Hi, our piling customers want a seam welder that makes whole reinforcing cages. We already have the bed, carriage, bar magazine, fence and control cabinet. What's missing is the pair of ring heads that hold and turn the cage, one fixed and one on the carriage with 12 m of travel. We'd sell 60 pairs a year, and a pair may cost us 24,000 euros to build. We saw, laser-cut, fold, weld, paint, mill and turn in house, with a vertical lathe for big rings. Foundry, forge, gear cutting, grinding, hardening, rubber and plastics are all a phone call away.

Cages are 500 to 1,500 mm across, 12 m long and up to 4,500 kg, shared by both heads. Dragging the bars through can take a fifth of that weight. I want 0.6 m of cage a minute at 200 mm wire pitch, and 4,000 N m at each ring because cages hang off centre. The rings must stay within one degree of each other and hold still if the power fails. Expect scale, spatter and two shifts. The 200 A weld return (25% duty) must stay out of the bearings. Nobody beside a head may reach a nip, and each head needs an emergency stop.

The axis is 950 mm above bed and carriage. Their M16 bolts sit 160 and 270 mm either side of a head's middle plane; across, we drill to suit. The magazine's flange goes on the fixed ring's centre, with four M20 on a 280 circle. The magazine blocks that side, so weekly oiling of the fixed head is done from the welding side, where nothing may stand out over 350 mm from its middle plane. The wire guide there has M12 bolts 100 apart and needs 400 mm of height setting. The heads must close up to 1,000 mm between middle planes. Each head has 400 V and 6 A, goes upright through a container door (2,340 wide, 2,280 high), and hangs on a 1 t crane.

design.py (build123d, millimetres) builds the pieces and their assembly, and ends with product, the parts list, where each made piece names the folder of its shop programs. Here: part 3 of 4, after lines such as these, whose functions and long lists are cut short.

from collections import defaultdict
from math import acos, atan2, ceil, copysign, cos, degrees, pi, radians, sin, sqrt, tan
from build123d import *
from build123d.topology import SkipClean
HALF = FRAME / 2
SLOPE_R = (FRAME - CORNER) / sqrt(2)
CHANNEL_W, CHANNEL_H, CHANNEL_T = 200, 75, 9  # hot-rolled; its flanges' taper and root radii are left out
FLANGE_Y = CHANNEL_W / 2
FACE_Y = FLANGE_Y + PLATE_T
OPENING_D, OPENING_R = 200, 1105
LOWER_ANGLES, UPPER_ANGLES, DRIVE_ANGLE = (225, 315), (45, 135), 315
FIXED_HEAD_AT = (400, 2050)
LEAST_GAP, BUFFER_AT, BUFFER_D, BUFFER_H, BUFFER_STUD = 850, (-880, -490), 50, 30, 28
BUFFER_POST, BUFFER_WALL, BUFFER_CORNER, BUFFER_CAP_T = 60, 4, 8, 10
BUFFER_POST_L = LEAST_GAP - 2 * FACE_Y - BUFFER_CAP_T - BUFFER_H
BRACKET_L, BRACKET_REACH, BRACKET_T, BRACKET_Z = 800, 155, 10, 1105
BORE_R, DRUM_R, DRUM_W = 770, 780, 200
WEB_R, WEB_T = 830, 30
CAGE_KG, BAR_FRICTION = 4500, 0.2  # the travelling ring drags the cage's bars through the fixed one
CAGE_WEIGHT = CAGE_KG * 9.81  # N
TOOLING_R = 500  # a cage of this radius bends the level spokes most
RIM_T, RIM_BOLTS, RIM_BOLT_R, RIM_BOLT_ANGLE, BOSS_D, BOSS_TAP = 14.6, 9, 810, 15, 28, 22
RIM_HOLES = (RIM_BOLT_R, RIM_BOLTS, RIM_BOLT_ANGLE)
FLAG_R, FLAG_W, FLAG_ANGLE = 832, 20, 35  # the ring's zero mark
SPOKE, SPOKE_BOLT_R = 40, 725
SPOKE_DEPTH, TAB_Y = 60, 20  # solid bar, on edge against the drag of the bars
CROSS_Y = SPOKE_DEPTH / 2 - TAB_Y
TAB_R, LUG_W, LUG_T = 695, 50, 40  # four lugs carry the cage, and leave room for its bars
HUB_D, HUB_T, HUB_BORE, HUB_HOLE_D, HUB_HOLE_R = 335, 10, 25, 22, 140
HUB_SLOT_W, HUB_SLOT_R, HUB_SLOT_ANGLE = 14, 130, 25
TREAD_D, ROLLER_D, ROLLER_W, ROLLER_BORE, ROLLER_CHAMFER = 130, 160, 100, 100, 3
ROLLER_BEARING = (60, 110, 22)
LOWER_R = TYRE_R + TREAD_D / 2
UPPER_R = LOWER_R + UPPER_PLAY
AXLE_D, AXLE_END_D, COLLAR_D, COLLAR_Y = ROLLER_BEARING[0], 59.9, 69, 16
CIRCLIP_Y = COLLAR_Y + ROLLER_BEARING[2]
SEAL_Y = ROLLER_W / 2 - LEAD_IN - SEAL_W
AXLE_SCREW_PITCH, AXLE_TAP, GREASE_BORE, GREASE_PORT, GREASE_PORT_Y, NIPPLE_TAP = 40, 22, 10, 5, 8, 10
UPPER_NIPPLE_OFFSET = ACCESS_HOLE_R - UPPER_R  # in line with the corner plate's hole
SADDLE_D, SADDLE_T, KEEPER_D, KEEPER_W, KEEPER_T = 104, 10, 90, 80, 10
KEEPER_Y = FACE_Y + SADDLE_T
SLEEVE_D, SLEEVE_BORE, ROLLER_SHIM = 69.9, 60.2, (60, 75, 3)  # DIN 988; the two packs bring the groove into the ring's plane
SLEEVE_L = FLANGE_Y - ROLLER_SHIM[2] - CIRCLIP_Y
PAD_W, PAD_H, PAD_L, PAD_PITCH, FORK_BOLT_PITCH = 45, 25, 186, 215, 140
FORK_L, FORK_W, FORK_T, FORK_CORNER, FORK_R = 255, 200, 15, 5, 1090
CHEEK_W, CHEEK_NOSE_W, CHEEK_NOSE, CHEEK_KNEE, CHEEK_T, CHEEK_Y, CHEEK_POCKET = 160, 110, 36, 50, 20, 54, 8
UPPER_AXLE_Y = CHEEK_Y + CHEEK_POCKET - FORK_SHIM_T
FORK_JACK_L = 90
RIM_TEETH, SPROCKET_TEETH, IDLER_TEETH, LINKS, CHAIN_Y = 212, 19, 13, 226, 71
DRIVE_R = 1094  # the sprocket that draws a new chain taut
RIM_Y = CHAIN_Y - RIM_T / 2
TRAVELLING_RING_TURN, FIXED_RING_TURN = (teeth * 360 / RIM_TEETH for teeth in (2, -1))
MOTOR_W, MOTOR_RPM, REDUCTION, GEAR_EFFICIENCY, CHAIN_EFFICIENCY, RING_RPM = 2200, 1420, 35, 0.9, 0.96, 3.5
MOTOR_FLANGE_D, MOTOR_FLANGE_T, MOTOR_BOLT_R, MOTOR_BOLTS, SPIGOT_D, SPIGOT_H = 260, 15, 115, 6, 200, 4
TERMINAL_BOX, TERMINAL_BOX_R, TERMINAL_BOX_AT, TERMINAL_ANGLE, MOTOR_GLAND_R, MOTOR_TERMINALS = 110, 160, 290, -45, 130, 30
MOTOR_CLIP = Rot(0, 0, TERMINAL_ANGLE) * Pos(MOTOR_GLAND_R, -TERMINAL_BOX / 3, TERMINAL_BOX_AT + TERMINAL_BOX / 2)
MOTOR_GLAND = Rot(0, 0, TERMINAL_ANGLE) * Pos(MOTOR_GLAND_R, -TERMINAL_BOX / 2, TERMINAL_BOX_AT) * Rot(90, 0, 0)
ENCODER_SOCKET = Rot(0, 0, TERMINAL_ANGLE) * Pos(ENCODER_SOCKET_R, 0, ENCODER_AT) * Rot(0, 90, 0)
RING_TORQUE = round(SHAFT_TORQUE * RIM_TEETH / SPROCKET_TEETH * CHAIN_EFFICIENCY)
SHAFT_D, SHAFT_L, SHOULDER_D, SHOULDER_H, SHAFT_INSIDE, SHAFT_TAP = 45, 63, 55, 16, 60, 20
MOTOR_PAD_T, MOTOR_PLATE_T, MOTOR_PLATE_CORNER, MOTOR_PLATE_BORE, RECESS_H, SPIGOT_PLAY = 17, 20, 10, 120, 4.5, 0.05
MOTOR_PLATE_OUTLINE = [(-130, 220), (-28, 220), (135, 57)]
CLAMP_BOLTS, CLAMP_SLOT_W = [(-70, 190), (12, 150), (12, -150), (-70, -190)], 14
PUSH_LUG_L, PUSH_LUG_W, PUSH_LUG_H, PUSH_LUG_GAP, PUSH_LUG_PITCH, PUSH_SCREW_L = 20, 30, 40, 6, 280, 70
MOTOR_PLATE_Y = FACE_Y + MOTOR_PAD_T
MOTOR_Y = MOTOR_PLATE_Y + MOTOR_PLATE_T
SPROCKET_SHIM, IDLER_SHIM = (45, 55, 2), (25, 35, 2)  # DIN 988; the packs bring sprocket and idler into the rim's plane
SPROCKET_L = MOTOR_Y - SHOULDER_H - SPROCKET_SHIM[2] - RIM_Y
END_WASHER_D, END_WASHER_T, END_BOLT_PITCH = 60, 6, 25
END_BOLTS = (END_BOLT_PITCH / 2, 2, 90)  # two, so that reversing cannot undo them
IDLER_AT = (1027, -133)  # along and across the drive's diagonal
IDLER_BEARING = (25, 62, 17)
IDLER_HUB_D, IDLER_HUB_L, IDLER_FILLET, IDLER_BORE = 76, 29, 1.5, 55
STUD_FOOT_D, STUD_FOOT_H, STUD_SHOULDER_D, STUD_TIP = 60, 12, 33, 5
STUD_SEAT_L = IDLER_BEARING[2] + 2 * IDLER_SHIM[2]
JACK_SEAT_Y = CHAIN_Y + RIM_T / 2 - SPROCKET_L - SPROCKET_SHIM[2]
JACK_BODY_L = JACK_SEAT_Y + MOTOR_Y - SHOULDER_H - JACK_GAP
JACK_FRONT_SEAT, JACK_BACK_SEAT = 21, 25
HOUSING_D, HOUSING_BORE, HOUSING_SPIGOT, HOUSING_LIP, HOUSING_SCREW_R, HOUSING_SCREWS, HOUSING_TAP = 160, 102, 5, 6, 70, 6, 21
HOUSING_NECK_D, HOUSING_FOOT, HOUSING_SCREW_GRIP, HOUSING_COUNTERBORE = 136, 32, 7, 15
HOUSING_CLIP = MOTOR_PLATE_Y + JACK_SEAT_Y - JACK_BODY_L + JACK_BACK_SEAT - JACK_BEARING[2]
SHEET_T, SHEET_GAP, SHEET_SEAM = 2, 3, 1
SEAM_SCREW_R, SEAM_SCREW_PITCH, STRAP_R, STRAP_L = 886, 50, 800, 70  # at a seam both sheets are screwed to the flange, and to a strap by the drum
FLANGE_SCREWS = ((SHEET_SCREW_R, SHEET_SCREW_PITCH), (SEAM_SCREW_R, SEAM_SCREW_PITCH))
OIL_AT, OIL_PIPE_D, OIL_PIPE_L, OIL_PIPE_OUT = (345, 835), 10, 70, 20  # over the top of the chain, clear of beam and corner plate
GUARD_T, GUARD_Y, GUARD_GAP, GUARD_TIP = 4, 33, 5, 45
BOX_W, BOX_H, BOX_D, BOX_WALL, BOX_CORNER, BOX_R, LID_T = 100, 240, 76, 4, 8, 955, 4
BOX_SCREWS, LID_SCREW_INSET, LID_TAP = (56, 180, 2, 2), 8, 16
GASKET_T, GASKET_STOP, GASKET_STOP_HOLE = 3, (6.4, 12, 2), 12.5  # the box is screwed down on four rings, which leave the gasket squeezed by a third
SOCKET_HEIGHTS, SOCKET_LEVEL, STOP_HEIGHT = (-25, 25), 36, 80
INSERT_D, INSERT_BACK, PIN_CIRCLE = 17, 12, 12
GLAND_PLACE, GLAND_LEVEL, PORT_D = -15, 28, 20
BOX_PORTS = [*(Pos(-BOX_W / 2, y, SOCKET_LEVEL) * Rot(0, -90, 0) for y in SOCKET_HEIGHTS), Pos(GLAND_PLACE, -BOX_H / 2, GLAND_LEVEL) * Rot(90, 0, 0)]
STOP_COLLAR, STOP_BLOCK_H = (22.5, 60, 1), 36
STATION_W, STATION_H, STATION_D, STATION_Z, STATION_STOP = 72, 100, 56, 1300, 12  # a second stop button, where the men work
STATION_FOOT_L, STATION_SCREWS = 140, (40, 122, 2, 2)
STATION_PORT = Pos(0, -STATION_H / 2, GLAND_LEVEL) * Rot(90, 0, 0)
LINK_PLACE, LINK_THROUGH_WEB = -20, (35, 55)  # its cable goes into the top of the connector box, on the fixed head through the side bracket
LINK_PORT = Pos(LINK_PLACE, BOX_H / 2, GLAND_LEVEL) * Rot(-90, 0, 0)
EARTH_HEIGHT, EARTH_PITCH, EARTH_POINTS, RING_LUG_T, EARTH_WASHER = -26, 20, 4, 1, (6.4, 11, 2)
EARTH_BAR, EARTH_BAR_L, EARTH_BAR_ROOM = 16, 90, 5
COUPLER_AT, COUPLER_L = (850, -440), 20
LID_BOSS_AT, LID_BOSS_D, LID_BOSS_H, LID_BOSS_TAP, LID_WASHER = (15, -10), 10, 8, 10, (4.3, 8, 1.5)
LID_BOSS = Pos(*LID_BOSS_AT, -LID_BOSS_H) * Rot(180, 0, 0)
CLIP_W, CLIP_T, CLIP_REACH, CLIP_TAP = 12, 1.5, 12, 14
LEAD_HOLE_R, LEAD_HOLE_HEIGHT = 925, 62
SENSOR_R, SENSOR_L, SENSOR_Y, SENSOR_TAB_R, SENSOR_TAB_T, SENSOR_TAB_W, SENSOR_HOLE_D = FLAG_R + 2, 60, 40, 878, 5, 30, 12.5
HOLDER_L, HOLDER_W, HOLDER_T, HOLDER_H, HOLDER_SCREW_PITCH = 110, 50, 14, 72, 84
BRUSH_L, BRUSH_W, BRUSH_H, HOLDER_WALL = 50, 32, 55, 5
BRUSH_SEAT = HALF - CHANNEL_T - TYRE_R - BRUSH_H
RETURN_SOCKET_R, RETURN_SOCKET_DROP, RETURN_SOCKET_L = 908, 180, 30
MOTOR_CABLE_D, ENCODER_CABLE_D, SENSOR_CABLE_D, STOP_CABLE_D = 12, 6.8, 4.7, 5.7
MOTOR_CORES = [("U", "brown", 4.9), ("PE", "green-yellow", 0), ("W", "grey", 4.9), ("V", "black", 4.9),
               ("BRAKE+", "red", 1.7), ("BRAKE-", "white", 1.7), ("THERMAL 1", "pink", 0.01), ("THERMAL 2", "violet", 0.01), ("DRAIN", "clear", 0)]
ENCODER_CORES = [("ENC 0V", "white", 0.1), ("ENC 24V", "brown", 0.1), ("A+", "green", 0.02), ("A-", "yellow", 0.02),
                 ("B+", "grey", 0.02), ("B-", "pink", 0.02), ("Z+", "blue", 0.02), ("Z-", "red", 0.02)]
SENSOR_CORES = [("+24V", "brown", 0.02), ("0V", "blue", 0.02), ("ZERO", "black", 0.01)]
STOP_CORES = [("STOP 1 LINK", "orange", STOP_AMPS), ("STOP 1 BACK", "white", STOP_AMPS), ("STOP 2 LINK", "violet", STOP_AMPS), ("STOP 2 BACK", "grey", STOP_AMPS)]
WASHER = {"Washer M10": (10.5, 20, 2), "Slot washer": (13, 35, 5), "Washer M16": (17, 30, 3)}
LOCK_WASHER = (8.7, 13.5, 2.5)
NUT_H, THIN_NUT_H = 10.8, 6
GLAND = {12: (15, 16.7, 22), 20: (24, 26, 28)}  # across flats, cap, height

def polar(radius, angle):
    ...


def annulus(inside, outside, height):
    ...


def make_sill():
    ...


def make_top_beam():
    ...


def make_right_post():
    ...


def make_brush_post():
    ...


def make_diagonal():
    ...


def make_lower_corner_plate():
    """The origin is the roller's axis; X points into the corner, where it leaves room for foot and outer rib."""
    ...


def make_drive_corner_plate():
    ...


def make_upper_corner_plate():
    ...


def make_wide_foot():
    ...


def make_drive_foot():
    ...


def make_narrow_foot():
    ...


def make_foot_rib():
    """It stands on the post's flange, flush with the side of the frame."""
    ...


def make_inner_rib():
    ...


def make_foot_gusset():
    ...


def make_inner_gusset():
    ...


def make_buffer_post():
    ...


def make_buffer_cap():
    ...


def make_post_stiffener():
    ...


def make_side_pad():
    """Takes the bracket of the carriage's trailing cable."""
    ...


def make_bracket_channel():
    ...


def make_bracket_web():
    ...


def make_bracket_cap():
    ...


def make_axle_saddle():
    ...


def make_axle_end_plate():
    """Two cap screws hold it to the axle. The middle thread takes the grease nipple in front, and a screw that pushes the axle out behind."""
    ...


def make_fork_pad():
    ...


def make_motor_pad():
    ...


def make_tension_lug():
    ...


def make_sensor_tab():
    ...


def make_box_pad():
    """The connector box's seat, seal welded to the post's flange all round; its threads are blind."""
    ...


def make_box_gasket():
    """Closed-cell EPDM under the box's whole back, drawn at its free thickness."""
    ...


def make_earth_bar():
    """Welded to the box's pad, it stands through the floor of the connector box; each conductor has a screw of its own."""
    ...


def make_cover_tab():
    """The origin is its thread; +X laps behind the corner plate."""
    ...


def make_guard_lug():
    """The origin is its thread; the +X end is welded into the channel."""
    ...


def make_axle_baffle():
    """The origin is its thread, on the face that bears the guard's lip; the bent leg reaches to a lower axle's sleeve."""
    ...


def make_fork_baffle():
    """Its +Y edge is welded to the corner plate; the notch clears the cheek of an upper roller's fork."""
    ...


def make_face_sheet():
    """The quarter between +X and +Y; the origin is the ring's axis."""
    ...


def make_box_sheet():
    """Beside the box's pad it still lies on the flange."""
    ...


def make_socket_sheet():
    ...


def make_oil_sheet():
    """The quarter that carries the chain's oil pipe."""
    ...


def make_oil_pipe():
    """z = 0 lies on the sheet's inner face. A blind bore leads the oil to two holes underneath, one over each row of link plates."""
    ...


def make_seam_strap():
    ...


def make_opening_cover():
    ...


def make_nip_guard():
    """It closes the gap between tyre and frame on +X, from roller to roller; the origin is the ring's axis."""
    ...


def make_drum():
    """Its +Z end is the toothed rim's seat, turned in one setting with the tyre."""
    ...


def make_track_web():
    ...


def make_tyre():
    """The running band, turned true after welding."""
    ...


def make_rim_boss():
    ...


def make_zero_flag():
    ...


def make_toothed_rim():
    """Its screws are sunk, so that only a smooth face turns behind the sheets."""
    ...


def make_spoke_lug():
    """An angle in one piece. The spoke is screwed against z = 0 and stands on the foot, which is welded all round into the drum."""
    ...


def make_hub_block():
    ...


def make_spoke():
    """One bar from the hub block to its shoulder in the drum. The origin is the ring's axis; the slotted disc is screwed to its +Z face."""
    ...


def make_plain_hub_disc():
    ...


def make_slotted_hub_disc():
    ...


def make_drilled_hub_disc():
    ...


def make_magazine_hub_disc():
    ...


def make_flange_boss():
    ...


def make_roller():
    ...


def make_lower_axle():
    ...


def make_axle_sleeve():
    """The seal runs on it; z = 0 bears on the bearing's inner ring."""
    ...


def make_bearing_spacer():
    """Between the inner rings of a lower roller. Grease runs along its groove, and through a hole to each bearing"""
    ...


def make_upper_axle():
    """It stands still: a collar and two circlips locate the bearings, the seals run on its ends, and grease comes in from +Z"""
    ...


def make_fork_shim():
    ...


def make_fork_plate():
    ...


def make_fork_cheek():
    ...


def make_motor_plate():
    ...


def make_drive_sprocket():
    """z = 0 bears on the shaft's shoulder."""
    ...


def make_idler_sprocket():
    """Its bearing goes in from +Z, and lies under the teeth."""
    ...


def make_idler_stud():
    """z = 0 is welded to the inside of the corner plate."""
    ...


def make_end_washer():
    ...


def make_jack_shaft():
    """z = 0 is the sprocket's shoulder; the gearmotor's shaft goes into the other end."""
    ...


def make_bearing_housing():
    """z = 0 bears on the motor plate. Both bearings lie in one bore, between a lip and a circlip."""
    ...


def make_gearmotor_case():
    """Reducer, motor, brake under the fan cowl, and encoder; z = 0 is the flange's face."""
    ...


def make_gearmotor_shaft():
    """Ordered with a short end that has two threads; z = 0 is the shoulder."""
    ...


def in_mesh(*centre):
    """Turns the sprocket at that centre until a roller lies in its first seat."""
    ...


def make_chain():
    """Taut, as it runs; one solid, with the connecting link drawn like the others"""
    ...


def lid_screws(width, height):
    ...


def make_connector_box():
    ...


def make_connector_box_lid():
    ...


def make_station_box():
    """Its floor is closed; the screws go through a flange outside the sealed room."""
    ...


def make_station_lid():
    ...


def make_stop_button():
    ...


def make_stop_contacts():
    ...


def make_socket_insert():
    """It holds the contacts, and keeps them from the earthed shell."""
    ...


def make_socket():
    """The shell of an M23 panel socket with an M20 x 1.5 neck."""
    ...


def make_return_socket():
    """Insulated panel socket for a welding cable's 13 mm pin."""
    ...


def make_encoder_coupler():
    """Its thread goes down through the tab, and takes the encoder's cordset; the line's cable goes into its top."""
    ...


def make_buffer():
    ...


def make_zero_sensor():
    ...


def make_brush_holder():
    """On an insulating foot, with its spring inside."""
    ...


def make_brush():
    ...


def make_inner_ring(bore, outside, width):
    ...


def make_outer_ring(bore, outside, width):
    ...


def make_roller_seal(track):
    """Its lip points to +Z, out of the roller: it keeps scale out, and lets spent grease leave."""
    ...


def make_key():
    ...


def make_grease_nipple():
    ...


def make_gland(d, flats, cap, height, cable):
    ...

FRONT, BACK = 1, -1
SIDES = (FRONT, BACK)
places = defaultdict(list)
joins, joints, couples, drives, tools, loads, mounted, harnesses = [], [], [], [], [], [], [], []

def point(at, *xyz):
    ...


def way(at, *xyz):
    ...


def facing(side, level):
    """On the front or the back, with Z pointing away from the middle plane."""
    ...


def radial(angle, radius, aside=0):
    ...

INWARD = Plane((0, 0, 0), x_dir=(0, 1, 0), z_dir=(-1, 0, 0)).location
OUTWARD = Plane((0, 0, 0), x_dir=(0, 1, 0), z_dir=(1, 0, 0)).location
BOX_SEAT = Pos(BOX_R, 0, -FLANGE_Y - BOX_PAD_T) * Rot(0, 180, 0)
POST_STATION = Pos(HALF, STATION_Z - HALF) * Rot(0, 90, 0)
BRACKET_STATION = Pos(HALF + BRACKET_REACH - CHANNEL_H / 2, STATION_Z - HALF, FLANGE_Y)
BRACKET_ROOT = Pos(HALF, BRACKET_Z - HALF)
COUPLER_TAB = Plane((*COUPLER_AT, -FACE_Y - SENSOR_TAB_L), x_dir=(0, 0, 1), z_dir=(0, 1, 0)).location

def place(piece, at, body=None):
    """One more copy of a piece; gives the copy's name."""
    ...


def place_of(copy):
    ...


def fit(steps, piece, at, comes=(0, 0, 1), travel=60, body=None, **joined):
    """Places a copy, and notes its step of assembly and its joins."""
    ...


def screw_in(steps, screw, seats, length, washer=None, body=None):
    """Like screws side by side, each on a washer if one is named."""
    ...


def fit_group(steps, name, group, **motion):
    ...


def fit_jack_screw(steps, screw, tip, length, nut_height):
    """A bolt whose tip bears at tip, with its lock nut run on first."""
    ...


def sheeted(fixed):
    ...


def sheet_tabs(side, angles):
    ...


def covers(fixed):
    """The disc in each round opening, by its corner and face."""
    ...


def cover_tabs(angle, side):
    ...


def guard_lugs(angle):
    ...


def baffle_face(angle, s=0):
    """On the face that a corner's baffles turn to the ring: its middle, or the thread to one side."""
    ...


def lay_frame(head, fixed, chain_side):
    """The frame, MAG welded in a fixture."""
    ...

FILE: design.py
def lay_ring(ring, body, chain_side):
    """The ring's weldment."""
    steps = []
    drum = fit(steps, "Drum", ring * facing(chain_side, -DRUM_W / 2), body=body)
    web = fit(steps, "Track web", ring * Pos(0, 0, -WEB_T / 2), travel=DRUM_W, body=body, weld=[drum])
    tyre = fit(steps, "Tyre", ring, travel=DRUM_W, body=body, weld=[web])
    for hole in PolarLocations(*RIM_HOLES):
        fit(steps, "Rim boss", ring * hole * facing(chain_side, RIM_Y), travel=100, body=body, weld=[web])
    fit(steps, "Zero flag", ring * radial(FLAG_ANGLE, DRUM_R) * facing(BACK, SENSOR_Y), travel=100, body=body, weld=[drum])
    # The lugs are welded into the turned ring while screwed to the cross and butted on its ends.
    # A fixture centres the cross, which then comes off for painting
    for angle in range(0, 360, 90):
        fit(steps, "Spoke lug", ring * radial(angle, SPOKE_BOLT_R) * facing(-chain_side, TAB_Y), (-1, 0, 0), body=body, weld=[drum])
    return steps, tyre


def lay_cross(cross, body, fixed):
    """Four spokes are welded to the hub block and the front disc; the slotted disc is screwed on behind them."""
    steps, back = [], cross * facing(BACK, SPOKE_DEPTH / 2)
    block = fit(steps, "Hub block", cross, body=body)
    spokes = [fit(steps, "Spoke", cross * radial(angle, 0) * facing(BACK, 0), (1, 0, 0), body=body, weld=[block]) for angle in range(0, 360, 90)]
    fit(steps, "Drilled hub disc" if fixed else "Plain hub disc", cross * facing(FRONT, SPOKE_DEPTH / 2), body=body, weld=spokes)
    if fixed:
        group = []
        disc = fit(group, "Magazine hub disc", back, body=body)
        for hole in PolarLocations(HUB_HOLE_R, 4, 45):
            fit(group, "Flange boss", back * hole * Pos(0, 0, HUB_T), body=body, weld=[disc])
        fit_group(steps, "magazine disc", group, **{"from": way(back, 0, 0, 1), "travel": 60})
    else:
        fit(steps, "Slotted hub disc", back, body=body)
    screw_in(steps, "Hub screw", [back * Pos(0, 0, HUB_T) * at for at in PolarLocations(HUB_SLOT_R, 4)], 35, washer="Slot washer", body=body)
    return steps, block, spokes[0]


def fit_bearing(steps, kind, at, travel, shaft, housing, inner_body=None, outer_body=None):
    """Without a shaft, the inner ring slides on its pin and is clamped by its faces."""
    inner, outer = place(f"{kind} inner ring", at, inner_body), place(f"{kind} outer ring", at, outer_body)
    steps.append({"put": [inner, outer], "from": way(at, 0, 0, 1), "travel": travel})
    joins.extend([ring, seat, "press"] for ring, seat in ((inner, shaft), (outer, housing)) if seat)  # the ring that stands has only a transition fit


def screw_axle(steps, screw, face, washer=None):
    screw_in(steps, screw, [face * Pos(0, s * AXLE_SCREW_PITCH / 2) for s in (1, -1)], 30, washer)


def fit_lower_roller(steps, name, at):
    """It goes in by the corner's back opening and up to the slung ring; shims line it up, and the pin is pushed through from the front."""
    group, pin = [], []
    roller = fit(group, "Roller", at, body=name)
    for side in SIDES:
        fit_bearing(group, "Roller bearing", at * facing(side, COLLAR_Y), ROLLER_W, None, roller, outer_body=name)
        fit(group, "Sleeve seal", at * facing(side, SEAL_Y), body=name, press=[roller])
        fit(group, "Axle sleeve", at * facing(side, CIRCLIP_Y))
        if side == FRONT:
            fit(group, "Bearing spacer", at, (0, 0, -1), ROLLER_W)
    fit_group(steps, name, group, path=[way(at, OPENING_R - LOWER_R, 0, 0), way(at, 0, 0, BACK * 500)])
    for side in SIDES:
        seat = at * facing(side, CIRCLIP_Y + SLEEVE_L)
        steps.append({"put": [place("Roller shim", seat)], "path": [way(seat, -KEEPER_W, 0, 0), way(seat, 0, 0, 300)]})
    fit(pin, "Lower axle", at)
    fit(pin, "Axle end plate", at * facing(FRONT, KEEPER_Y))
    screw_axle(pin, "End plate screw", at * facing(FRONT, KEEPER_Y + KEEPER_T), "Washer M10")
    fit(pin, "Grease nipple", at * facing(FRONT, KEEPER_Y + KEEPER_T), travel=20)
    fit_group(steps, f"{name} pin", pin, **{"from": way(at, 0, 0, 1), "travel": 2 * KEEPER_Y})
    fit(steps, "Axle end plate", at * facing(BACK, KEEPER_Y))
    screw_axle(steps, "End plate screw", at * facing(BACK, KEEPER_Y + KEEPER_T), "Washer M10")
    joints.append({"name": name, "type": "hinge", "on": "frames", "moves": name, "at": point(at, 0, 0, 0), "axis": [0, 1, 0]})
    return roller


def fit_upper_roller(steps, name, at):
    """It is built on its axle, slid into the cheeks' pockets with a shim at each end, and screwed from both faces; nothing stands beyond the cheeks."""
    group = []
    shaft = fit(group, "Upper axle", at)
    roller = place("Roller", at, name)
    for side in SIDES:
        fit_bearing(group, "Roller bearing", at * facing(side, COLLAR_Y), ROLLER_W, shaft, roller, outer_body=name)
        fit(group, "Axle circlip", at * facing(side, CIRCLIP_Y), travel=ROLLER_W, snap=[shaft])
        if side == FRONT:
            group.append({"put": [roller], "from": way(at, 0, 0, -1), "travel": 2 * ROLLER_W})
    for side in SIDES:
        fit(group, "Roller seal", at * facing(side, SEAL_Y), travel=ROLLER_W, body=name, press=[roller])
    fit_group(steps, name, group, **{"from": way(at, -1, 0, 0), "travel": ROLLER_D})
    for side in SIDES:
        fit(steps, "Fork shim", at * facing(side, UPPER_AXLE_Y), (-1, 0, 0), ROLLER_D)
        screw_axle(steps, "Axle screw", at * facing(side, CHEEK_Y + CHEEK_T))
    fit(steps, "Grease nipple", at * Pos(UPPER_NIPPLE_OFFSET, 0, UPPER_AXLE_Y), travel=30)
    joints.append({"name": name, "type": "hinge", "on": "frames", "moves": name, "at": point(at, 0, 0, 0), "axis": [0, 1, 0]})


def fit_fork(steps, name, corner):
    """An upper roller in its fork goes in through the diagonal, and is set just clear of the tyre."""
    group, seat = [], corner * Pos(FORK_R, 0) * OUTWARD
    plate = fit(group, "Fork plate", seat)
    for side in SIDES:
        fit(group, "Fork cheek", corner * Pos(UPPER_R, 0) * facing(side, CHEEK_Y), (-1, 0, 0), weld=[plate])
    fit_upper_roller(group, name, corner * Pos(UPPER_R, 0))
    for s in (1, -1):
        fit_jack_screw(group, "Fork jack screw", corner * Pos(SLOPE_R + PAD_H, s * PAD_PITCH / 2) * OUTWARD, FORK_JACK_L, FORK_R + FORK_T - SLOPE_R - PAD_H)
    fit_group(steps, f"{name} fork", group, **{"from": way(corner, 1, 0, 0), "travel": 300})
    holes = GridLocations(PAD_PITCH, FORK_BOLT_PITCH, 2, 2).locations
    for at in holes:
        beside = (copysign(1, at.position.X), 0, 0)
        washer = fit(steps, "Slot washer", seat * at * Pos(0, 0, -WASHER["Slot washer"][2]), beside)
        fit(steps, "Lock nut", place_of(washer) * Pos(0, 0, -NUT_H), beside)
    screw_in(steps, "Fork bolt", [seat * at * Pos(0, 0, FORK_T) for at in holes], 60, washer="Slot washer")


def fit_idler(steps, name, at, stud):
    """The bearing is clipped into the idler, and both go onto the stud, between two packs of shims."""
    group, half = [], IDLER_BEARING[2] / 2
    idler = fit(group, "Idler sprocket", at, body=name)
    fit_bearing(group, "Idler bearing", at * Pos(0, 0, -half), IDLER_HUB_L, stud, idler, outer_body=name)
    fit(group, "Idler circlip", at * Pos(0, 0, half), body=name, snap=[idler])
    off_stud = [way(at, 0, 0, IDLER_HUB_L + STUD_TIP), [0, 0, 300], [-300, 0, 0], way(at, 0, 0, 300)]
    steps.append({"put": [place("Idler shim", at * Pos(0, 0, -STUD_SEAT_L / 2))], "path": off_stud})
    fit_group(steps, name, group, path=off_stud)
    steps.append({"put": [place("Idler shim", at * Pos(0, 0, half))], "path": off_stud})
    fit(steps, "Stud circlip", at * Pos(0, 0, STUD_SEAT_L / 2), snap=[stud])
    joints.append({"name": name, "type": "hinge", "on": "frames", "moves": name, "at": point(at, 0, 0, 0), "axis": [0, 1, 0]})
    return idler


def fit_jack_shaft(steps, body, base, seat):
    """The shaft with its two bearings is clipped into the housing, which is then screwed to the motor plate."""
    unit, rotor = [], []
    housing, jack = fit(unit, "Bearing housing", base), fit(rotor, "Jack shaft", seat, body=body)
    for shoulder in (facing(FRONT, -JACK_FRONT_SEAT), facing(BACK, JACK_BODY_L - JACK_BACK_SEAT)):
        fit_bearing(rotor, "Jack bearing", seat * shoulder, 100, jack, housing, inner_body=body)
    fit_group(unit, "jack shaft", rotor, **{"from": way(base, 0, 0, -1), "travel": 250})
    fit(unit, "Housing circlip", base * facing(BACK, -HOUSING_CLIP), snap=[housing])
    fit_group(steps, "jack shaft unit", unit, **{"from": way(base, 0, 0, 1), "travel": 60})
    screw_in(steps, "Housing screw", [base * facing(BACK, HOUSING_SCREW_GRIP) * at for at in PolarLocations(HOUSING_SCREW_R, HOUSING_SCREWS)], 25)


def fit_drive(steps, body, head, fixed):
    """Gearmotor and sprocket are built on the motor plate, which two screws then push outward to tighten the chain."""
    group, centre = [], head * radial(DRIVE_ANGLE, DRIVE_R)
    plate, flange, rotor = centre * facing(BACK, MOTOR_PLATE_Y), centre * facing(BACK, MOTOR_Y), centre * in_mesh(DRIVE_R, 0)
    seat = rotor * Pos(0, 0, SHOULDER_H - MOTOR_Y)
    fit(group, "Motor plate", plate)
    if fixed:
        fit_jack_shaft(group, body, centre * Pos(0, 0, -MOTOR_PLATE_Y), rotor * Pos(0, 0, JACK_SEAT_Y))
    case, shaft = place("Gearmotor case", flange), place("Gearmotor shaft", seat, body)
    motor = [{"put": [case, shaft]}]
    if not fixed:
        fit(motor, "Sprocket shim", seat, travel=SHAFT_L + 5, body=body)
    fit(motor, "Key", seat * Pos(0, 0, SHAFT_L / 2), (1, 0, 0), 20, body)
    fit_group(group, f"{body} gearmotor", motor, **{"from": way(flange, 0, 0, 1), "travel": 250})
    for hole in PolarLocations(MOTOR_BOLT_R, MOTOR_BOLTS):  # in from the side, behind the flange
        for piece, level in (("Washer M10", 0), ("Motor bolt", WASHER["Washer M10"][2])):
            at = flange * hole * Pos(0, 0, MOTOR_FLANGE_T + level)
            group.append({"put": [place(piece, at)], "path": [way(at, 0, 0, 32), way(at, 150, 0, 0)]})
    if fixed:
        seat = rotor * Pos(0, 0, JACK_SEAT_Y)
        fit(group, "Sprocket shim", seat, travel=SHAFT_L + 5, body=body)
        fit(group, "Key", seat * Pos(0, 0, SHAFT_L / 2), (1, 0, 0), 20, body)
    seat = seat * Pos(0, 0, SPROCKET_SHIM[2])
    sprocket = fit(group, "Drive sprocket", seat, travel=SHAFT_L + 5, body=body)
    fit(group, "End washer", seat * Pos(0, 0, SPROCKET_L), body=body)
    for hole in PolarLocations(*END_BOLTS):
        lock = fit(group, "Lock washer", seat * hole * Pos(0, 0, SPROCKET_L + END_WASHER_T), body=body)
        fit(group, "Shaft end bolt", place_of(lock) * Pos(0, 0, LOCK_WASHER[2]), body=body)
    fit_group(steps, body, group, path=[way(plate, OPENING_R - DRIVE_R, 0, 0), way(plate, 0, 0, 400)])
    screw_in(steps, "Motor plate bolt", [flange * Pos(*at) for at in CLAMP_BOLTS], 40, washer="Slot washer")
    for s in (1, -1):
        fit_jack_screw(steps, "Tension screw", plate * Pos(MOTOR_PLATE_OUTLINE[0][0], s * PUSH_LUG_PITCH / 2, MOTOR_PLATE_T / 2) * INWARD, PUSH_SCREW_L, PUSH_LUG_GAP + PUSH_LUG_L)
    joints.append({"name": body, "type": "hinge", "on": "frames", "moves": body, "at": point(flange, 0, 0, 0), "axis": [0, 1, 0]})
    return case, shaft, sprocket


def wire_end(copy, by, seat, pins=0, pin_circle=0):
    """Wires leave the copy along the Z of seat, which is given in the piece's own axes."""
    at = place_of(copy) * seat
    end = {"on": copy, "by": by, "at": point(at, 0, 0, 0), "out": way(at, 0, 0, 1)}
    if pins:
        end["pins"] = {str(k + 1): point(at, *polar(pin_circle / 2, k * 360 / pins)) for k in range(pins)}
    return end


def ring_lug(screw, d, seat, out):
    return {"on": screw, "by": f"ring M{d}", "at": point(seat, 0, 0, 0), "out": way(seat, *out), "row": way(seat, 0, 0, 1)}


def held_by(copy, *middle, along=(0, 0, 1)):
    return {"by": copy, "at": point(place_of(copy), *middle), "along": way(place_of(copy), *along)}


def jacket_end(gland, depth):
    return {"by": "strip", "at": point(place_of(gland), 0, 0, -depth), "along": way(place_of(gland), 0, 0, -1)}


def cable(kind, d, start, end, cores):
    return {"kind": kind, "d": d, "from": start, "to": end, "cores": [[net, str(k), str(k), colour, amps] for k, (net, colour, amps) in enumerate(cores, 1)]}

def signal_wires():
    """The socket's pins 1 to 3 take the sensor. Each stop channel leaves by pin 4 or 6, passes the box's button and the station's, and returns by the next pin."""
    wires = [[net, f"cores.{k}", f"socket.{k}", f"0.34 mm2 {colour}", amps] for k, (net, colour, amps) in enumerate(SENSOR_CORES, 1)]
    for k, (net, colour, amps) in enumerate(STOP_CORES, 1):
        pin, size = f"socket.{len(SENSOR_CORES) + k}", f"0.5 mm2 {colour}"
        if net.endswith("LINK"):
            wires += [[net.removesuffix(" LINK"), f"stop.{k}", pin, size, amps], [net, f"link.{k}", f"stop.{k + 1}", size, amps]]
        else:
            wires.append([net, f"link.{k}", pin, size, amps])
    return wires


def stop_terminals(contacts):
    return {**wire_end(contacts, "ferrule", Pos(0, -20, 12 - STOP_BLOCK_H) * Rot(90, 0, 45), 4, 14), "fitted_in_place": True}


def fit_sensor(steps, head):
    line = head * facing(BACK, SENSOR_Y) * OUTWARD
    sensor = fit(steps, "Zero sensor", line * Pos(0, 0, SENSOR_R), (0, 0, -1))
    fit(steps, "Sensor nut", line * Pos(0, 0, SENSOR_TAB_R - THIN_NUT_H), (0, 0, -1))
    fit(steps, "Sensor nut", line * Pos(0, 0, SENSOR_TAB_R + SENSOR_TAB_T), travel=20)
    gland = place("Sensor gland", head * Pos(LEAD_HOLE_R, LEAD_HOLE_HEIGHT, CHANNEL_T - FLANGE_Y))
    steps.append({"put": [gland], "path": [way(head, 0, 0, 20), way(head, -300, 0, 0), way(head, 0, 0, 400)]})
    return sensor, gland


def fit_return_socket(steps, head):
    socket = fit(steps, "Return socket", head * Pos(-RETURN_SOCKET_R, -RETURN_SOCKET_DROP) * facing(BACK, FLANGE_Y))
    nut = place("Panel nut M24", place_of(socket) * facing(BACK, CHANNEL_T))
    steps.append({"put": [nut], "path": [way(head, 0, 0, RETURN_SOCKET_L), way(head, 300, 0, 0), way(head, 0, 0, 400)]})
    return socket


def fit_brush(steps, name, head, side, socket):
    """The brush leads the welding current off the tyre, past the bearings. Held back in its holder, it goes in beside the ring and down the post."""
    web = head * radial(180, HALF - CHANNEL_T) * INWARD
    holder, brush = place("Brush holder", web), place("Brush", web * Pos(0, 0, BRUSH_SEAT))
    steps.append({"put": [holder, brush], "path": [way(head, 0, 230, 0), way(head, 0, 0, side * 60), way(head, 80, 0, 0), way(head, 0, 0, side * 300)]})
    bolts = screw_in(steps, "Holder bolt", [web * facing(BACK, CHANNEL_T) * at for at in GridLocations(HOLDER_SCREW_PITCH, 0, 2, 1)], 20)
    harnesses.append({
        "name": f"{name} weld return", "after": bolts[0],
        "ends": {"brush": wire_end(holder, "lead", Pos(BRUSH_L / 2 + HOLDER_WALL, 0, BRUSH_SEAT) * OUTWARD),
                 "socket": wire_end(socket, "screw", facing(BACK, RETURN_SOCKET_L))},
        "runs": [["brush", 195, "socket"]],
        "wires": [["WELD RETURN", "brush.1", "socket.1", "50 mm2 flex black", 100]]})


def fit_earth_screw(steps, screw, washer, on_lugs, washer_t):
    pair = []
    name = fit(pair, screw, on_lugs * Pos(0, 0, washer_t))
    fit(pair, washer, on_lugs, (0, 0, -1), 20)
    fit_group(steps, f"{name} with its washer", pair, **{"from": way(on_lugs, 0, 0, 1), "travel": BOX_D})
    return name


def fit_socket(steps, piece, at):
    shell, insert = place(piece, at), place(f"{piece} insert", at)
    steps.append({"put": [shell, insert], "from": way(at, 0, 0, 1), "travel": 20})
    return insert


def fit_panel_nut(steps, d, box, port):
    steps.append({"put": [place(f"Panel nut M{d}", box * port * facing(BACK, BOX_WALL))], "path": [way(box * port, 0, 0, -10), way(box, 0, 0, BOX_D)]})


def fit_stop_button(steps, under_lid):
    fit(steps, "Stop collar", under_lid * Pos(0, 0, LID_T))
    fit(steps, "Stop button", under_lid * Pos(0, 0, LID_T + STOP_COLLAR[2]))
    return fit(steps, "Stop contacts", under_lid, (0, 0, -1))


def fit_lid(steps, name, group, rim, width, height):
    fit_group(steps, name, group, **{"from": way(rim, 0, 0, 1), "travel": 60})
    screw_in(steps, "Lid screw", [rim * Pos(0, 0, LID_T) * at for at in lid_screws(width, height)], 16)


def fit_station(steps, head, fixed):
    """It faces the welder from the fixed head's bracket; on the travelling head it stands on the post's outer side, in reach from both faces."""
    station = head * (BRACKET_STATION if fixed else POST_STATION)
    fit(steps, "Station box", station)
    screw_in(steps, "Station screw", [station * at * Pos(0, 0, BOX_WALL) for at in GridLocations(*STATION_SCREWS)], 12)
    glands = [fit(steps, "Stop gland", station * STATION_PORT, travel=20)]
    fit_panel_nut(steps, 12, station, STATION_PORT)
    if fixed:
        glands.append(fit(steps, "Stop gland", head * BRACKET_ROOT * Pos(*LINK_THROUGH_WEB) * facing(BACK, BRACKET_T / 2), travel=20))
    return station, glands


def fit_electrics(steps, name, head, fixed, motor, sensor, sensor_gland):
    """The connector box with its stop button, the stop station, the encoder's coupler, and the harnesses that end at them."""
    pad = head * BOX_SEAT
    back = pad * Pos(0, 0, GASKET_STOP[2])
    fit(steps, "Box gasket", pad)
    steps.append({"put": [place("Spacer ring", pad * at) for at in GridLocations(*BOX_SCREWS)], "from": way(pad, 0, 0, 1), "travel": 20})
    fit(steps, "Connector box", back)
    for at in GridLocations(*BOX_SCREWS):  # their serrated washers bond the box to the frame
        fit_earth_screw(steps, "Box screw", "Earth washer", back * at * Pos(0, 0, BOX_WALL), EARTH_WASHER[2])
    earth_points = [pad * Pos(0, EARTH_HEIGHT, EARTH_BAR) * at for at in GridLocations(0, EARTH_PITCH, 1, EARTH_POINTS)]
    drain, motor_earth, supply_earth, lid_earth = (
        ring_lug(fit_earth_screw(steps, "Earth screw", "Earth washer", at * Pos(0, 0, RING_LUG_T), EARTH_WASHER[2]), 6, at, (1, 0, 0)) for at in earth_points)
    power, signal = (fit_socket(steps, piece, back * seat) for piece, seat in zip(("Power socket", "Signal socket"), BOX_PORTS))
    power_gland = fit(steps, "Motor gland", back * BOX_PORTS[-1], travel=20)
    for seat in BOX_PORTS:
        fit_panel_nut(steps, PORT_D, back, seat)
    link_gland = fit(steps, "Stop gland", back * LINK_PORT, travel=20)
    fit_panel_nut(steps, 12, back, LINK_PORT)
    station, stop_glands = fit_station(steps, head, fixed)
    motor_gland = fit(steps, "Motor gland", place_of(motor) * MOTOR_GLAND, travel=20)
    coupler = fit(steps, "Encoder coupler", head * COUPLER_TAB * Pos(0, 0, SENSOR_TAB_T), travel=30)
    fit(steps, "Sensor nut", head * COUPLER_TAB * facing(BACK, 0), travel=30)
    clip = fit(steps, "Cable clip", place_of(motor) * MOTOR_CLIP)
    last = fit(steps, "Clip screw", place_of(clip) * Pos(0, 0, CLIP_T), travel=20)
    group, rim = [], back * Pos(0, 0, BOX_D)
    fit(group, "Connector box lid", rim)
    contacts, lid_boss = fit_stop_button(group, rim * Pos(0, STOP_HEIGHT)), rim * LID_BOSS
    lid_stud = fit_earth_screw(group, "Lid earth screw", "Lid earth washer", lid_boss * Pos(0, 0, RING_LUG_T), LID_WASHER[2])
    fit_lid(steps, f"{name} box lid", group, rim, BOX_W, BOX_H)
    group, rim = [], station * Pos(0, 0, STATION_D)
    fit(group, "Station lid", rim)
    station_contacts = fit_stop_button(group, rim * Pos(0, STATION_STOP))
    fit_lid(steps, f"{name} station lid", group, rim, STATION_W, STATION_H)

    to_bar = {"PE": "earth out.1", "DRAIN": "drain.1"}
    harnesses.append({
        "name": f"{name} power", "after": last,
        "ends": {"motor": wire_end(motor, "lead", MOTOR_GLAND * Pos(0, 0, -MOTOR_TERMINALS)), "cores": jacket_end(power_gland, 18),
                 "socket": wire_end(power, "solder", facing(BACK, INSERT_BACK), 8, PIN_CIRCLE), "drain": drain, "earth out": motor_earth, "earth in": supply_earth},
        "holds": {"g1": held_by(motor_gland, 0, 0, 12), "g2": held_by(power_gland, 0, 0, 12), "y": {"at": point(back, -5, -68, 42), "along": way(back, 0, 1, 0)}},
        "runs": [["motor", 42, "g1", 680, "g2", 30, "cores"], ["cores", 42, "y", 66, "socket"], ["y", 50, "drain"], ["y", 60, "earth out"], ["y", 78, "earth in"]],
        "cables": [cable("8x1 screened servo cable with two screened pairs", MOTOR_CABLE_D, "motor", "cores", MOTOR_CORES)],
        "wires": [*([net, f"cores.{k}", to_bar.get(net, f"socket.{k}"), f"1 mm2 {colour}", amps] for k, (net, colour, amps) in enumerate(MOTOR_CORES, 1)),
                  ["PE", "socket.2", "earth in.1", "1.5 mm2 green-yellow"]]})
    harnesses.append({
        "name": f"{name} lid earth", "after": last,
        "ends": {"frame": lid_earth, "lid": ring_lug(lid_stud, 4, lid_boss, (0, -1, 0))},
        "runs": [["frame", 125, point(back, 32, 40, 40), "lid"]],
        "wires": [["PE", "frame.1", "lid.1", "1.5 mm2 flex green-yellow"]]})
    harnesses.append({
        "name": f"{name} encoder", "after": last,
        "ends": {"encoder": wire_end(motor, "M12 8", ENCODER_SOCKET), "coupler": wire_end(coupler, "M12 8", facing(BACK, COUPLER_L))},
        "holds": {"c1": held_by(clip, CLIP_REACH, 0, ENCODER_CABLE_D / 2 + CLIP_T, along=(0, 1, 0))},
        "runs": [["encoder", 260, "c1", 470, "coupler"]],
        "cables": [cable("8x0.25 screened cable in twisted pairs", ENCODER_CABLE_D, "encoder", "coupler", ENCODER_CORES)]})
    # The signal socket is soldered after threading.
    harnesses.append({
        "name": f"{name} sensor and stop", "after": last,
        "ends": {"sensor": wire_end(sensor, "lead", Pos(0, 0, SENSOR_L)), "cores": jacket_end(sensor_gland, 36),
                 "stop": stop_terminals(contacts), "station": stop_terminals(station_contacts),
                 "link": jacket_end(link_gland, 18), "station cores": jacket_end(stop_glands[0], 10),
                 "socket": {**wire_end(signal, "solder", facing(BACK, INSERT_BACK), 8, PIN_CIRCLE), "fitted_in_place": True}},
        "holds": {"g1": held_by(sensor_gland, 0, 0, 12), "g2": held_by(link_gland, 0, 0, 12),
                  **{f"s{k}": held_by(gland, 0, 0, 12) for k, gland in enumerate(stop_glands, 1)},
                  "y": {"at": point(back, -10, SOCKET_HEIGHTS[1], SOCKET_LEVEL), "along": way(back, 1, 0, 0)}},
        "runs": [["sensor", 98, "g1", 48, "cores"], ["cores", 70, "y", 28, "socket"], ["stop", 110, "y"], ["link", 100, "y"],
                 ["station cores", 22, "s1", *([230, "s2", 175] if fixed else [235]), "g2", 30, "link"], ["station", 75, point(station, 22, -28, 20), "station cores"]],
        "cables": [cable("3x0.34 cable", SENSOR_CABLE_D, "sensor", "cores", SENSOR_CORES), cable("4x0.5 cable", STOP_CABLE_D, "station cores", "link", STOP_CORES)],
        "wires": [*signal_wires(),
                  *([net, f"station cores.{k}", f"station.{k}", f"0.5 mm2 {colour}", amps] for k, (net, colour, amps) in enumerate(STOP_CORES, 1))]})


def fit_sheets(steps, head, side, over_chain):
    """Two opposite quarters go on first with the seams' straps screwed behind them. Each slides outward under the axle's saddle."""
    notched = {(1, 1): "Box sheet", (1, -1): "Box sheet", (-1, -1): "Socket sheet"}
    face, seams = facing(side, FLANGE_Y), []
    for right, up in ((1, -1), (-1, 1), (-1, -1), (1, 1)):
        at = head * Plane((0, 0, side * (FLANGE_Y + SHEET_T / 2)), x_dir=(right, 0, 0), z_dir=(0, 0, right * up)).location
        oiled = over_chain and (right, up) == (-1, 1)
        sheet = place("Oil sheet" if oiled else notched.get((right, up), "Face sheet") if side == BACK else "Face sheet", at)
        path = [way(head, 0, 0, side * 2 * SHEET_T), way(at, -2 * SHEET_GAP, 0, 0), way(head, 0, 0, side * 300)]
        holes = [Pos(right * STRAP_R, up * SEAM_SCREW_PITCH / 2) * face, Pos(right * SEAM_SCREW_PITCH / 2, up * STRAP_R) * face]
        if right == up:
            steps.append({"put": [sheet], "path": path})
            seams += holes
        else:
            group = [{"put": [sheet]}]
            if oiled:
                seat = Plane((-OIL_AT[0], OIL_AT[1], side * FLANGE_Y), x_dir=(side, 0, 0), z_dir=(0, 0, side)).location
                fit(group, "Oil pipe", head * seat, weld=[sheet])
            for middle in (Pos(right * STRAP_R, 0), Pos(0, up * STRAP_R) * Rot(0, 0, 90)):
                fit(group, "Seam strap", head * middle * face, (0, 0, -1))
            screw_in(group, "Sheet screw", [head * hole * Pos(0, 0, SHEET_T) for hole in holes], 8)
            fit_group(steps, f"{sheet} with its straps", group, path=path)
    flanges = [radial(angle, radius, s * pitch / 2) * face for angle in range(0, 360, 90) for radius, pitch in FLANGE_SCREWS for s in (1, -1)]
    screw_in(steps, "Sheet screw", [head * at * Pos(0, 0, SHEET_T) for at in flanges + seams + sheet_tabs(side, UPPER_ANGLES + LOWER_ANGLES)], 8)


def fit_guards(steps, head, fixed):
    """Fixed guards, which only a key takes off. A nip guard goes in over the drum, onto two lugs and against two baffles."""
    for side in sheeted(fixed):
        fit_sheets(steps, head, side, side == (FRONT if fixed else BACK))
    for (angle, side), piece in covers(fixed).items():
        fit(steps, piece, head * radial(angle, OPENING_R) * facing(side, FLANGE_Y))
        screw_in(steps, "Sheet screw", [head * at * Pos(0, 0, SHEET_T) for at in cover_tabs(angle, side)], 8)
    if not fixed:
        for angle in range(0, 360, 90):
            at = head * radial(angle, 0) * facing(FRONT, GUARD_Y)
            steps.append({"put": [place("Nip guard", at)], "path": [way(at, -SHEET_GAP, 0, 0), way(at, 0, 0, 300)]})
            for s in (1, -1):
                screw_in(steps, "Guard screw", [head * baffle_face(angle + s * 45, -s) * facing(BACK, GUARD_T)], 12)
            screw_in(steps, "Guard screw", [head * lug * Pos(0, 0, GUARD_T) for lug in guard_lugs(angle)], 12)
        fit(steps, "Buffer", head * Pos(*BUFFER_AT) * facing(BACK, FACE_Y + BUFFER_POST_L + BUFFER_CAP_T))


def lay_head(name, x, y, fixed, turn):
    """One head, in the order in which it is put together."""
    steps, body, chain_side = [], f"{name} ring", FRONT if fixed else BACK
    head = Pos(x, y, HALF) * Rot(90, 0, 0)
    ring = head * Rot(0, 0, turn)
    joints.append({"name": body, "type": "hinge", "on": "frames", "moves": body, "at": [x, y, HALF], "axis": [0, 1, 0]})
    frame, stud = lay_frame(head, fixed, chain_side)
    fit_group(steps, f"{name} frame", frame, **{"from": [0, 0, 1], "travel": 100})
    idler = fit_idler(steps, f"{name} idler", head * radial(DRIVE_ANGLE, *IDLER_AT) * in_mesh(*IDLER_AT) * facing(-chain_side, -CHAIN_Y), stud)
    weldment, tyre = lay_ring(ring, body, chain_side)
    sensor, sensor_gland = fit_sensor(steps, head)
    return_socket = fit_return_socket(steps, head)
    fit_group(steps, body, weldment, **{"from": way(head, 0, 0, FRONT), "travel": 500})  # it hangs in the crane until both lower rollers are in
    for angle, hand in zip(LOWER_ANGLES, ("left", "right")):
        roller = fit_lower_roller(steps, f"{name} lower {hand} roller", head * radial(angle, LOWER_R))
        couples.append({"follows": f"{name} lower {hand} roller", "drive": body, "between": [roller, tyre], "friction": True})
    fit_brush(steps, name, head, -chain_side, return_socket)
    for angle, hand in zip(UPPER_ANGLES, ("right", "left")):
        fit_fork(steps, f"{name} upper {hand} roller", head * Rot(0, 0, angle))
    rim = fit(steps, "Toothed rim", ring * Rot(0, 0, DRIVE_ANGLE) * facing(chain_side, CHAIN_Y) * Rot(0, 0, -DRIVE_ANGLE), travel=300, body=body)
    screw_in(steps, "Rim screw", [ring * at * facing(chain_side, RIM_Y + RIM_T) for at in PolarLocations(*RIM_HOLES)], 30, body=body)
    cross, block, spoke = lay_cross(ring * Pos(0, 0, chain_side * CROSS_Y), body, fixed)
    fit_group(steps, f"{name} spoke cross", cross, **{"from": way(head, 0, 0, chain_side), "travel": 300})
    seats = [ring * at * facing(-chain_side, TAB_Y + LUG_T) for at in PolarLocations(SPOKE_BOLT_R, 4)]
    screw_in(steps, "Lug screw", seats, 70, washer="Washer M16", body=body)
    case, shaft, sprocket = fit_drive(steps, f"{name} drive", head, fixed)
    chain = place("Chain", head * Rot(0, 0, DRIVE_ANGLE) * Pos(0, 0, chain_side * CHAIN_Y))
    steps.append({"put": [chain], "in_place": "threaded"})
    couples.append({"follows": f"{name} drive", "drive": body, "between": [sprocket, rim], "belt": chain, "ratio": RIM_TEETH / SPROCKET_TEETH})
    couples.append({"follows": f"{name} idler", "drive": body, "between": [idler, rim], "belt": chain, "crossed": True, "ratio": -RIM_TEETH / IDLER_TEETH})
    fit_electrics(steps, name, head, fixed, case, sensor, sensor_gland)
    fit_guards(steps, head, fixed)
    drives.append({"joint": body, "by": [case, shaft], "rated": RING_TORQUE, "peak": 1.5 * RING_TORQUE, "speed": 6 * RING_RPM, "brake": True})
    # The cage's weight and drag come through the bar tooling on the four spokes; at the hub, they bend the cross more than any cage does
    tools.append({"on": block, "at": [x, y, HALF], "payload_kg": CAGE_KG / 2})
    loads.extend([{"on": block, "newtons": round(CAGE_WEIGHT / 2), "way": [0, 0, -1]},
                  {"on": block, "newtons": round(CAGE_WEIGHT * BAR_FRICTION), "way": way(head, 0, 0, chain_side)},
                  {"on": spoke, "newtons": round(CAGE_WEIGHT / 8), "way": [0, 0, -1], "at": point(place_of(spoke), TOOLING_R, 0, 0)},
                  {"joint": body, "newton_metres": RING_TORQUE}])
    return [{"group": f"{name} head", "steps": steps}, {"put": [f"@{name} head"], "from": [0, 0, 1], "travel": 100}]


def every(piece, shape):
    return [at * shape for at in places[piece]]


BLUE, NAVY, RED, DARK = "#0b2488 paint", "#060c26 paint", "#f2432f paint", "blackened steel"
S235, S355, C45 = "mild steel S235", "structural steel S355", "steel C45"
GEARMOTOR = "geared motor 400 V 2.2 kW 35:1, flange 260, shaft 45, with thermal protector, 24 V spring brake and 2000 pulse encoder"
SOCKETS = {"Power socket": "M23 panel socket 8 pin 630 V 28 A", "Signal socket": "M23 panel socket 9 pin"}
BRUSH_UNIT = "earthing brush 350 A in a sprung holder on an insulating foot"


def made(material, finish, *names):
    return {name: {"folder": name.lower().replace(" ", "_"), "material": material, "finish": finish} for name in names}


def thread(male, d, pitch, length, at=Pos()):
    """It runs from at along -Z."""
    return {"male": male, "d": d, "pitch": pitch, "from": point(at, 0, 0, 0), "to": point(at, 0, 0, -length)}


if __name__ == "__main__":
    order = lay_head("travelling", 0, 0, False, TRAVELLING_RING_TURN) + lay_head("fixed", *FIXED_HEAD_AT, True, FIXED_RING_TURN)
    assembly = Compound(children=[
        *every("Sill", make_sill()),  # Sill
        *every("Top beam", make_top_beam()),  # Top beam
        *every("Right post", make_right_post()),  # Right post
        *every("Brush post", make_brush_post()),  # Brush post
        *every("Diagonal", make_diagonal()),  # Diagonal
        *every("Lower corner plate", make_lower_corner_plate()),  # Lower corner plate
        *every("Drive corner plate", make_drive_corner_plate()),  # Drive corner plate
        *every("Upper corner plate", make_upper_corner_plate()),  # Upper corner plate
        *every("Wide foot", make_wide_foot()),  # Wide foot
        *every("Drive foot", make_drive_foot()),  # Drive foot
        *every("Narrow foot", make_narrow_foot()),  # Narrow foot
        *every("Foot rib", make_foot_rib()),  # Foot rib
        *every("Inner rib", make_inner_rib()),  # Inner rib
        *every("Foot gusset", make_foot_gusset()),  # Foot gusset
        *every("Inner gusset", make_inner_gusset()),  # Inner gusset
        *every("Buffer post", make_buffer_post()),  # Buffer post
        *every("Buffer cap", make_buffer_cap()),  # Buffer cap
        *every("Post stiffener", make_post_stiffener()),  # Post stiffener
        *every("Side pad", make_side_pad()),  # Side pad
        *every("Bracket channel", make_bracket_channel()),  # Bracket channel
        *every("Bracket web", make_bracket_web()),  # Bracket web
        *every("Bracket cap", make_bracket_cap()),  # Bracket cap
        *every("Axle saddle", make_axle_saddle()),  # Axle saddle
        *every("Axle end plate", make_axle_end_plate()),  # Axle end plate
        *every("Fork pad", make_fork_pad()),  # Fork pad
        *every("Motor pad", make_motor_pad()),  # Motor pad
        *every("Tension lug", make_tension_lug()),  # Tension lug
        *every("Sensor tab", make_sensor_tab()),  # Sensor tab
        *every("Coupler tab", make_sensor_tab()),  # Coupler tab
        *every("Box pad", make_box_pad()),  # Box pad
        *every("Box gasket", make_box_gasket()),  # Box gasket
        *every("Earth bar", make_earth_bar()),  # Earth bar
        *every("Cover tab", make_cover_tab()),  # Cover tab
        *every("Guard lug", make_guard_lug()),  # Guard lug
        *every("Axle baffle", make_axle_baffle()),  # Axle baffle
        *every("Fork baffle", make_fork_baffle()),  # Fork baffle
        *every("Face sheet", make_face_sheet()),  # Face sheet
        *every("Box sheet", make_box_sheet()),  # Box sheet
        *every("Socket sheet", make_socket_sheet()),  # Socket sheet
        *every("Oil sheet", make_oil_sheet()),  # Oil sheet
        *every("Oil pipe", make_oil_pipe()),  # Oil pipe
        *every("Seam strap", make_seam_strap()),  # Seam strap
        *every("Roller hatch", make_opening_cover()),  # Roller hatch
        *every("Sprocket cover", make_opening_cover()),  # Sprocket cover
        *every("Nip guard", make_nip_guard()),  # Nip guard
        *every("Drum", make_drum()),  # Drum
        *every("Track web", make_track_web()),  # Track web
        *every("Tyre", make_tyre()),  # Tyre
        *every("Rim boss", make_rim_boss()),  # Rim boss
        *every("Zero flag", make_zero_flag()),  # Zero flag
        *every("Toothed rim", make_toothed_rim()),  # Toothed rim
        *every("Spoke lug", make_spoke_lug()),  # Spoke lug
        *every("Hub block", make_hub_block()),  # Hub block
        *every("Spoke", make_spoke()),  # Spoke
        *every("Plain hub disc", make_plain_hub_disc()),  # Plain hub disc
        *every("Slotted hub disc", make_slotted_hub_disc()),  # Slotted hub disc
        *every("Drilled hub disc", make_drilled_hub_disc()),  # Drilled hub disc
        *every("Magazine hub disc", make_magazine_hub_disc()),  # Magazine hub disc
        *every("Flange boss", make_flange_boss()),  # Flange boss
        *every("Roller", make_roller()),  # Roller
        *every("Lower axle", make_lower_axle()),  # Lower axle
        *every("Axle sleeve", make_axle_sleeve()),  # Axle sleeve
        *every("Bearing spacer", make_bearing_spacer()),  # Bearing spacer
        *every("Upper axle", make_upper_axle()),  # Upper axle
        *every("Fork shim", make_fork_shim()),  # Fork shim
        *every("Fork plate", make_fork_plate()),  # Fork plate
        *every("Fork cheek", make_fork_cheek()),  # Fork cheek
        *every("Motor plate", make_motor_plate()),  # Motor plate
        *every("Drive sprocket", make_drive_sprocket()),  # Drive sprocket
        *every("Idler sprocket", make_idler_sprocket()),  # Idler sprocket
        *every("Idler stud", make_idler_stud()),  # Idler stud
        *every("End washer", make_end_washer()),  # End washer
        *every("Jack shaft", make_jack_shaft()),  # Jack shaft
        *every("Bearing housing", make_bearing_housing()),  # Bearing housing
        *every("Gearmotor case", make_gearmotor_case()),  # Gearmotor case
        *every("Gearmotor shaft", make_gearmotor_shaft()),  # Gearmotor shaft
        *every("Chain", make_chain()),  # Chain
        *every("Key", make_key()),  # Key
        *every("Grease nipple", make_grease_nipple()),  # Grease nipple
        *every("Connector box", make_connector_box()),  # Connector box
        *every("Connector box lid", make_connector_box_lid()),  # Connector box lid
        *every("Station box", make_station_box()),  # Station box
        *every("Station lid", make_station_lid()),  # Station lid
        *every("Stop button", make_stop_button()),  # Stop button
        *every("Stop contacts", make_stop_contacts()),  # Stop contacts
        *every("Return socket", make_return_socket()),  # Return socket
        *every("Encoder coupler", make_encoder_coupler()),  # Encoder coupler
        *every("Buffer", make_buffer()),  # Buffer
        *every("Zero sensor", make_zero_sensor()),  # Zero sensor
        *every("Brush holder", make_brush_holder()),  # Brush holder
        *every("Brush", make_brush()),  # Brush
        *every("Stop collar", annulus(*STOP_COLLAR)),  # Stop collar
        *every("Power socket", make_socket()),  # Power socket
        *every("Power socket insert", make_socket_insert()),  # Power socket insert
        *every("Signal socket", make_socket()),  # Signal socket
        *every("Signal socket insert", make_socket_insert()),  # Signal socket insert
        *every("Motor gland", make_gland(PORT_D, *GLAND[PORT_D], MOTOR_CABLE_D)),  # Motor gland
        *every("Sensor gland", make_gland(12, *GLAND[12], SENSOR_CABLE_D)),  # Sensor gland
        *every("Stop gland", make_gland(12, *GLAND[12], STOP_CABLE_D)),  # Stop gland
        *every("Roller bearing inner ring", make_inner_ring(*ROLLER_BEARING)),  # Roller bearing inner ring
        *every("Roller bearing outer ring", make_outer_ring(*ROLLER_BEARING)),  # Roller bearing outer ring
        *every("Roller seal", make_roller_seal(AXLE_END_D)),  # Roller seal
        *every("Sleeve seal", make_roller_seal(SLEEVE_D)),  # Sleeve seal
        *every("Roller shim", annulus(*ROLLER_SHIM)),  # Roller shim
        *every("Sprocket shim", annulus(*SPROCKET_SHIM)),  # Sprocket shim
        *every("Idler shim", annulus(*IDLER_SHIM)),  # Idler shim
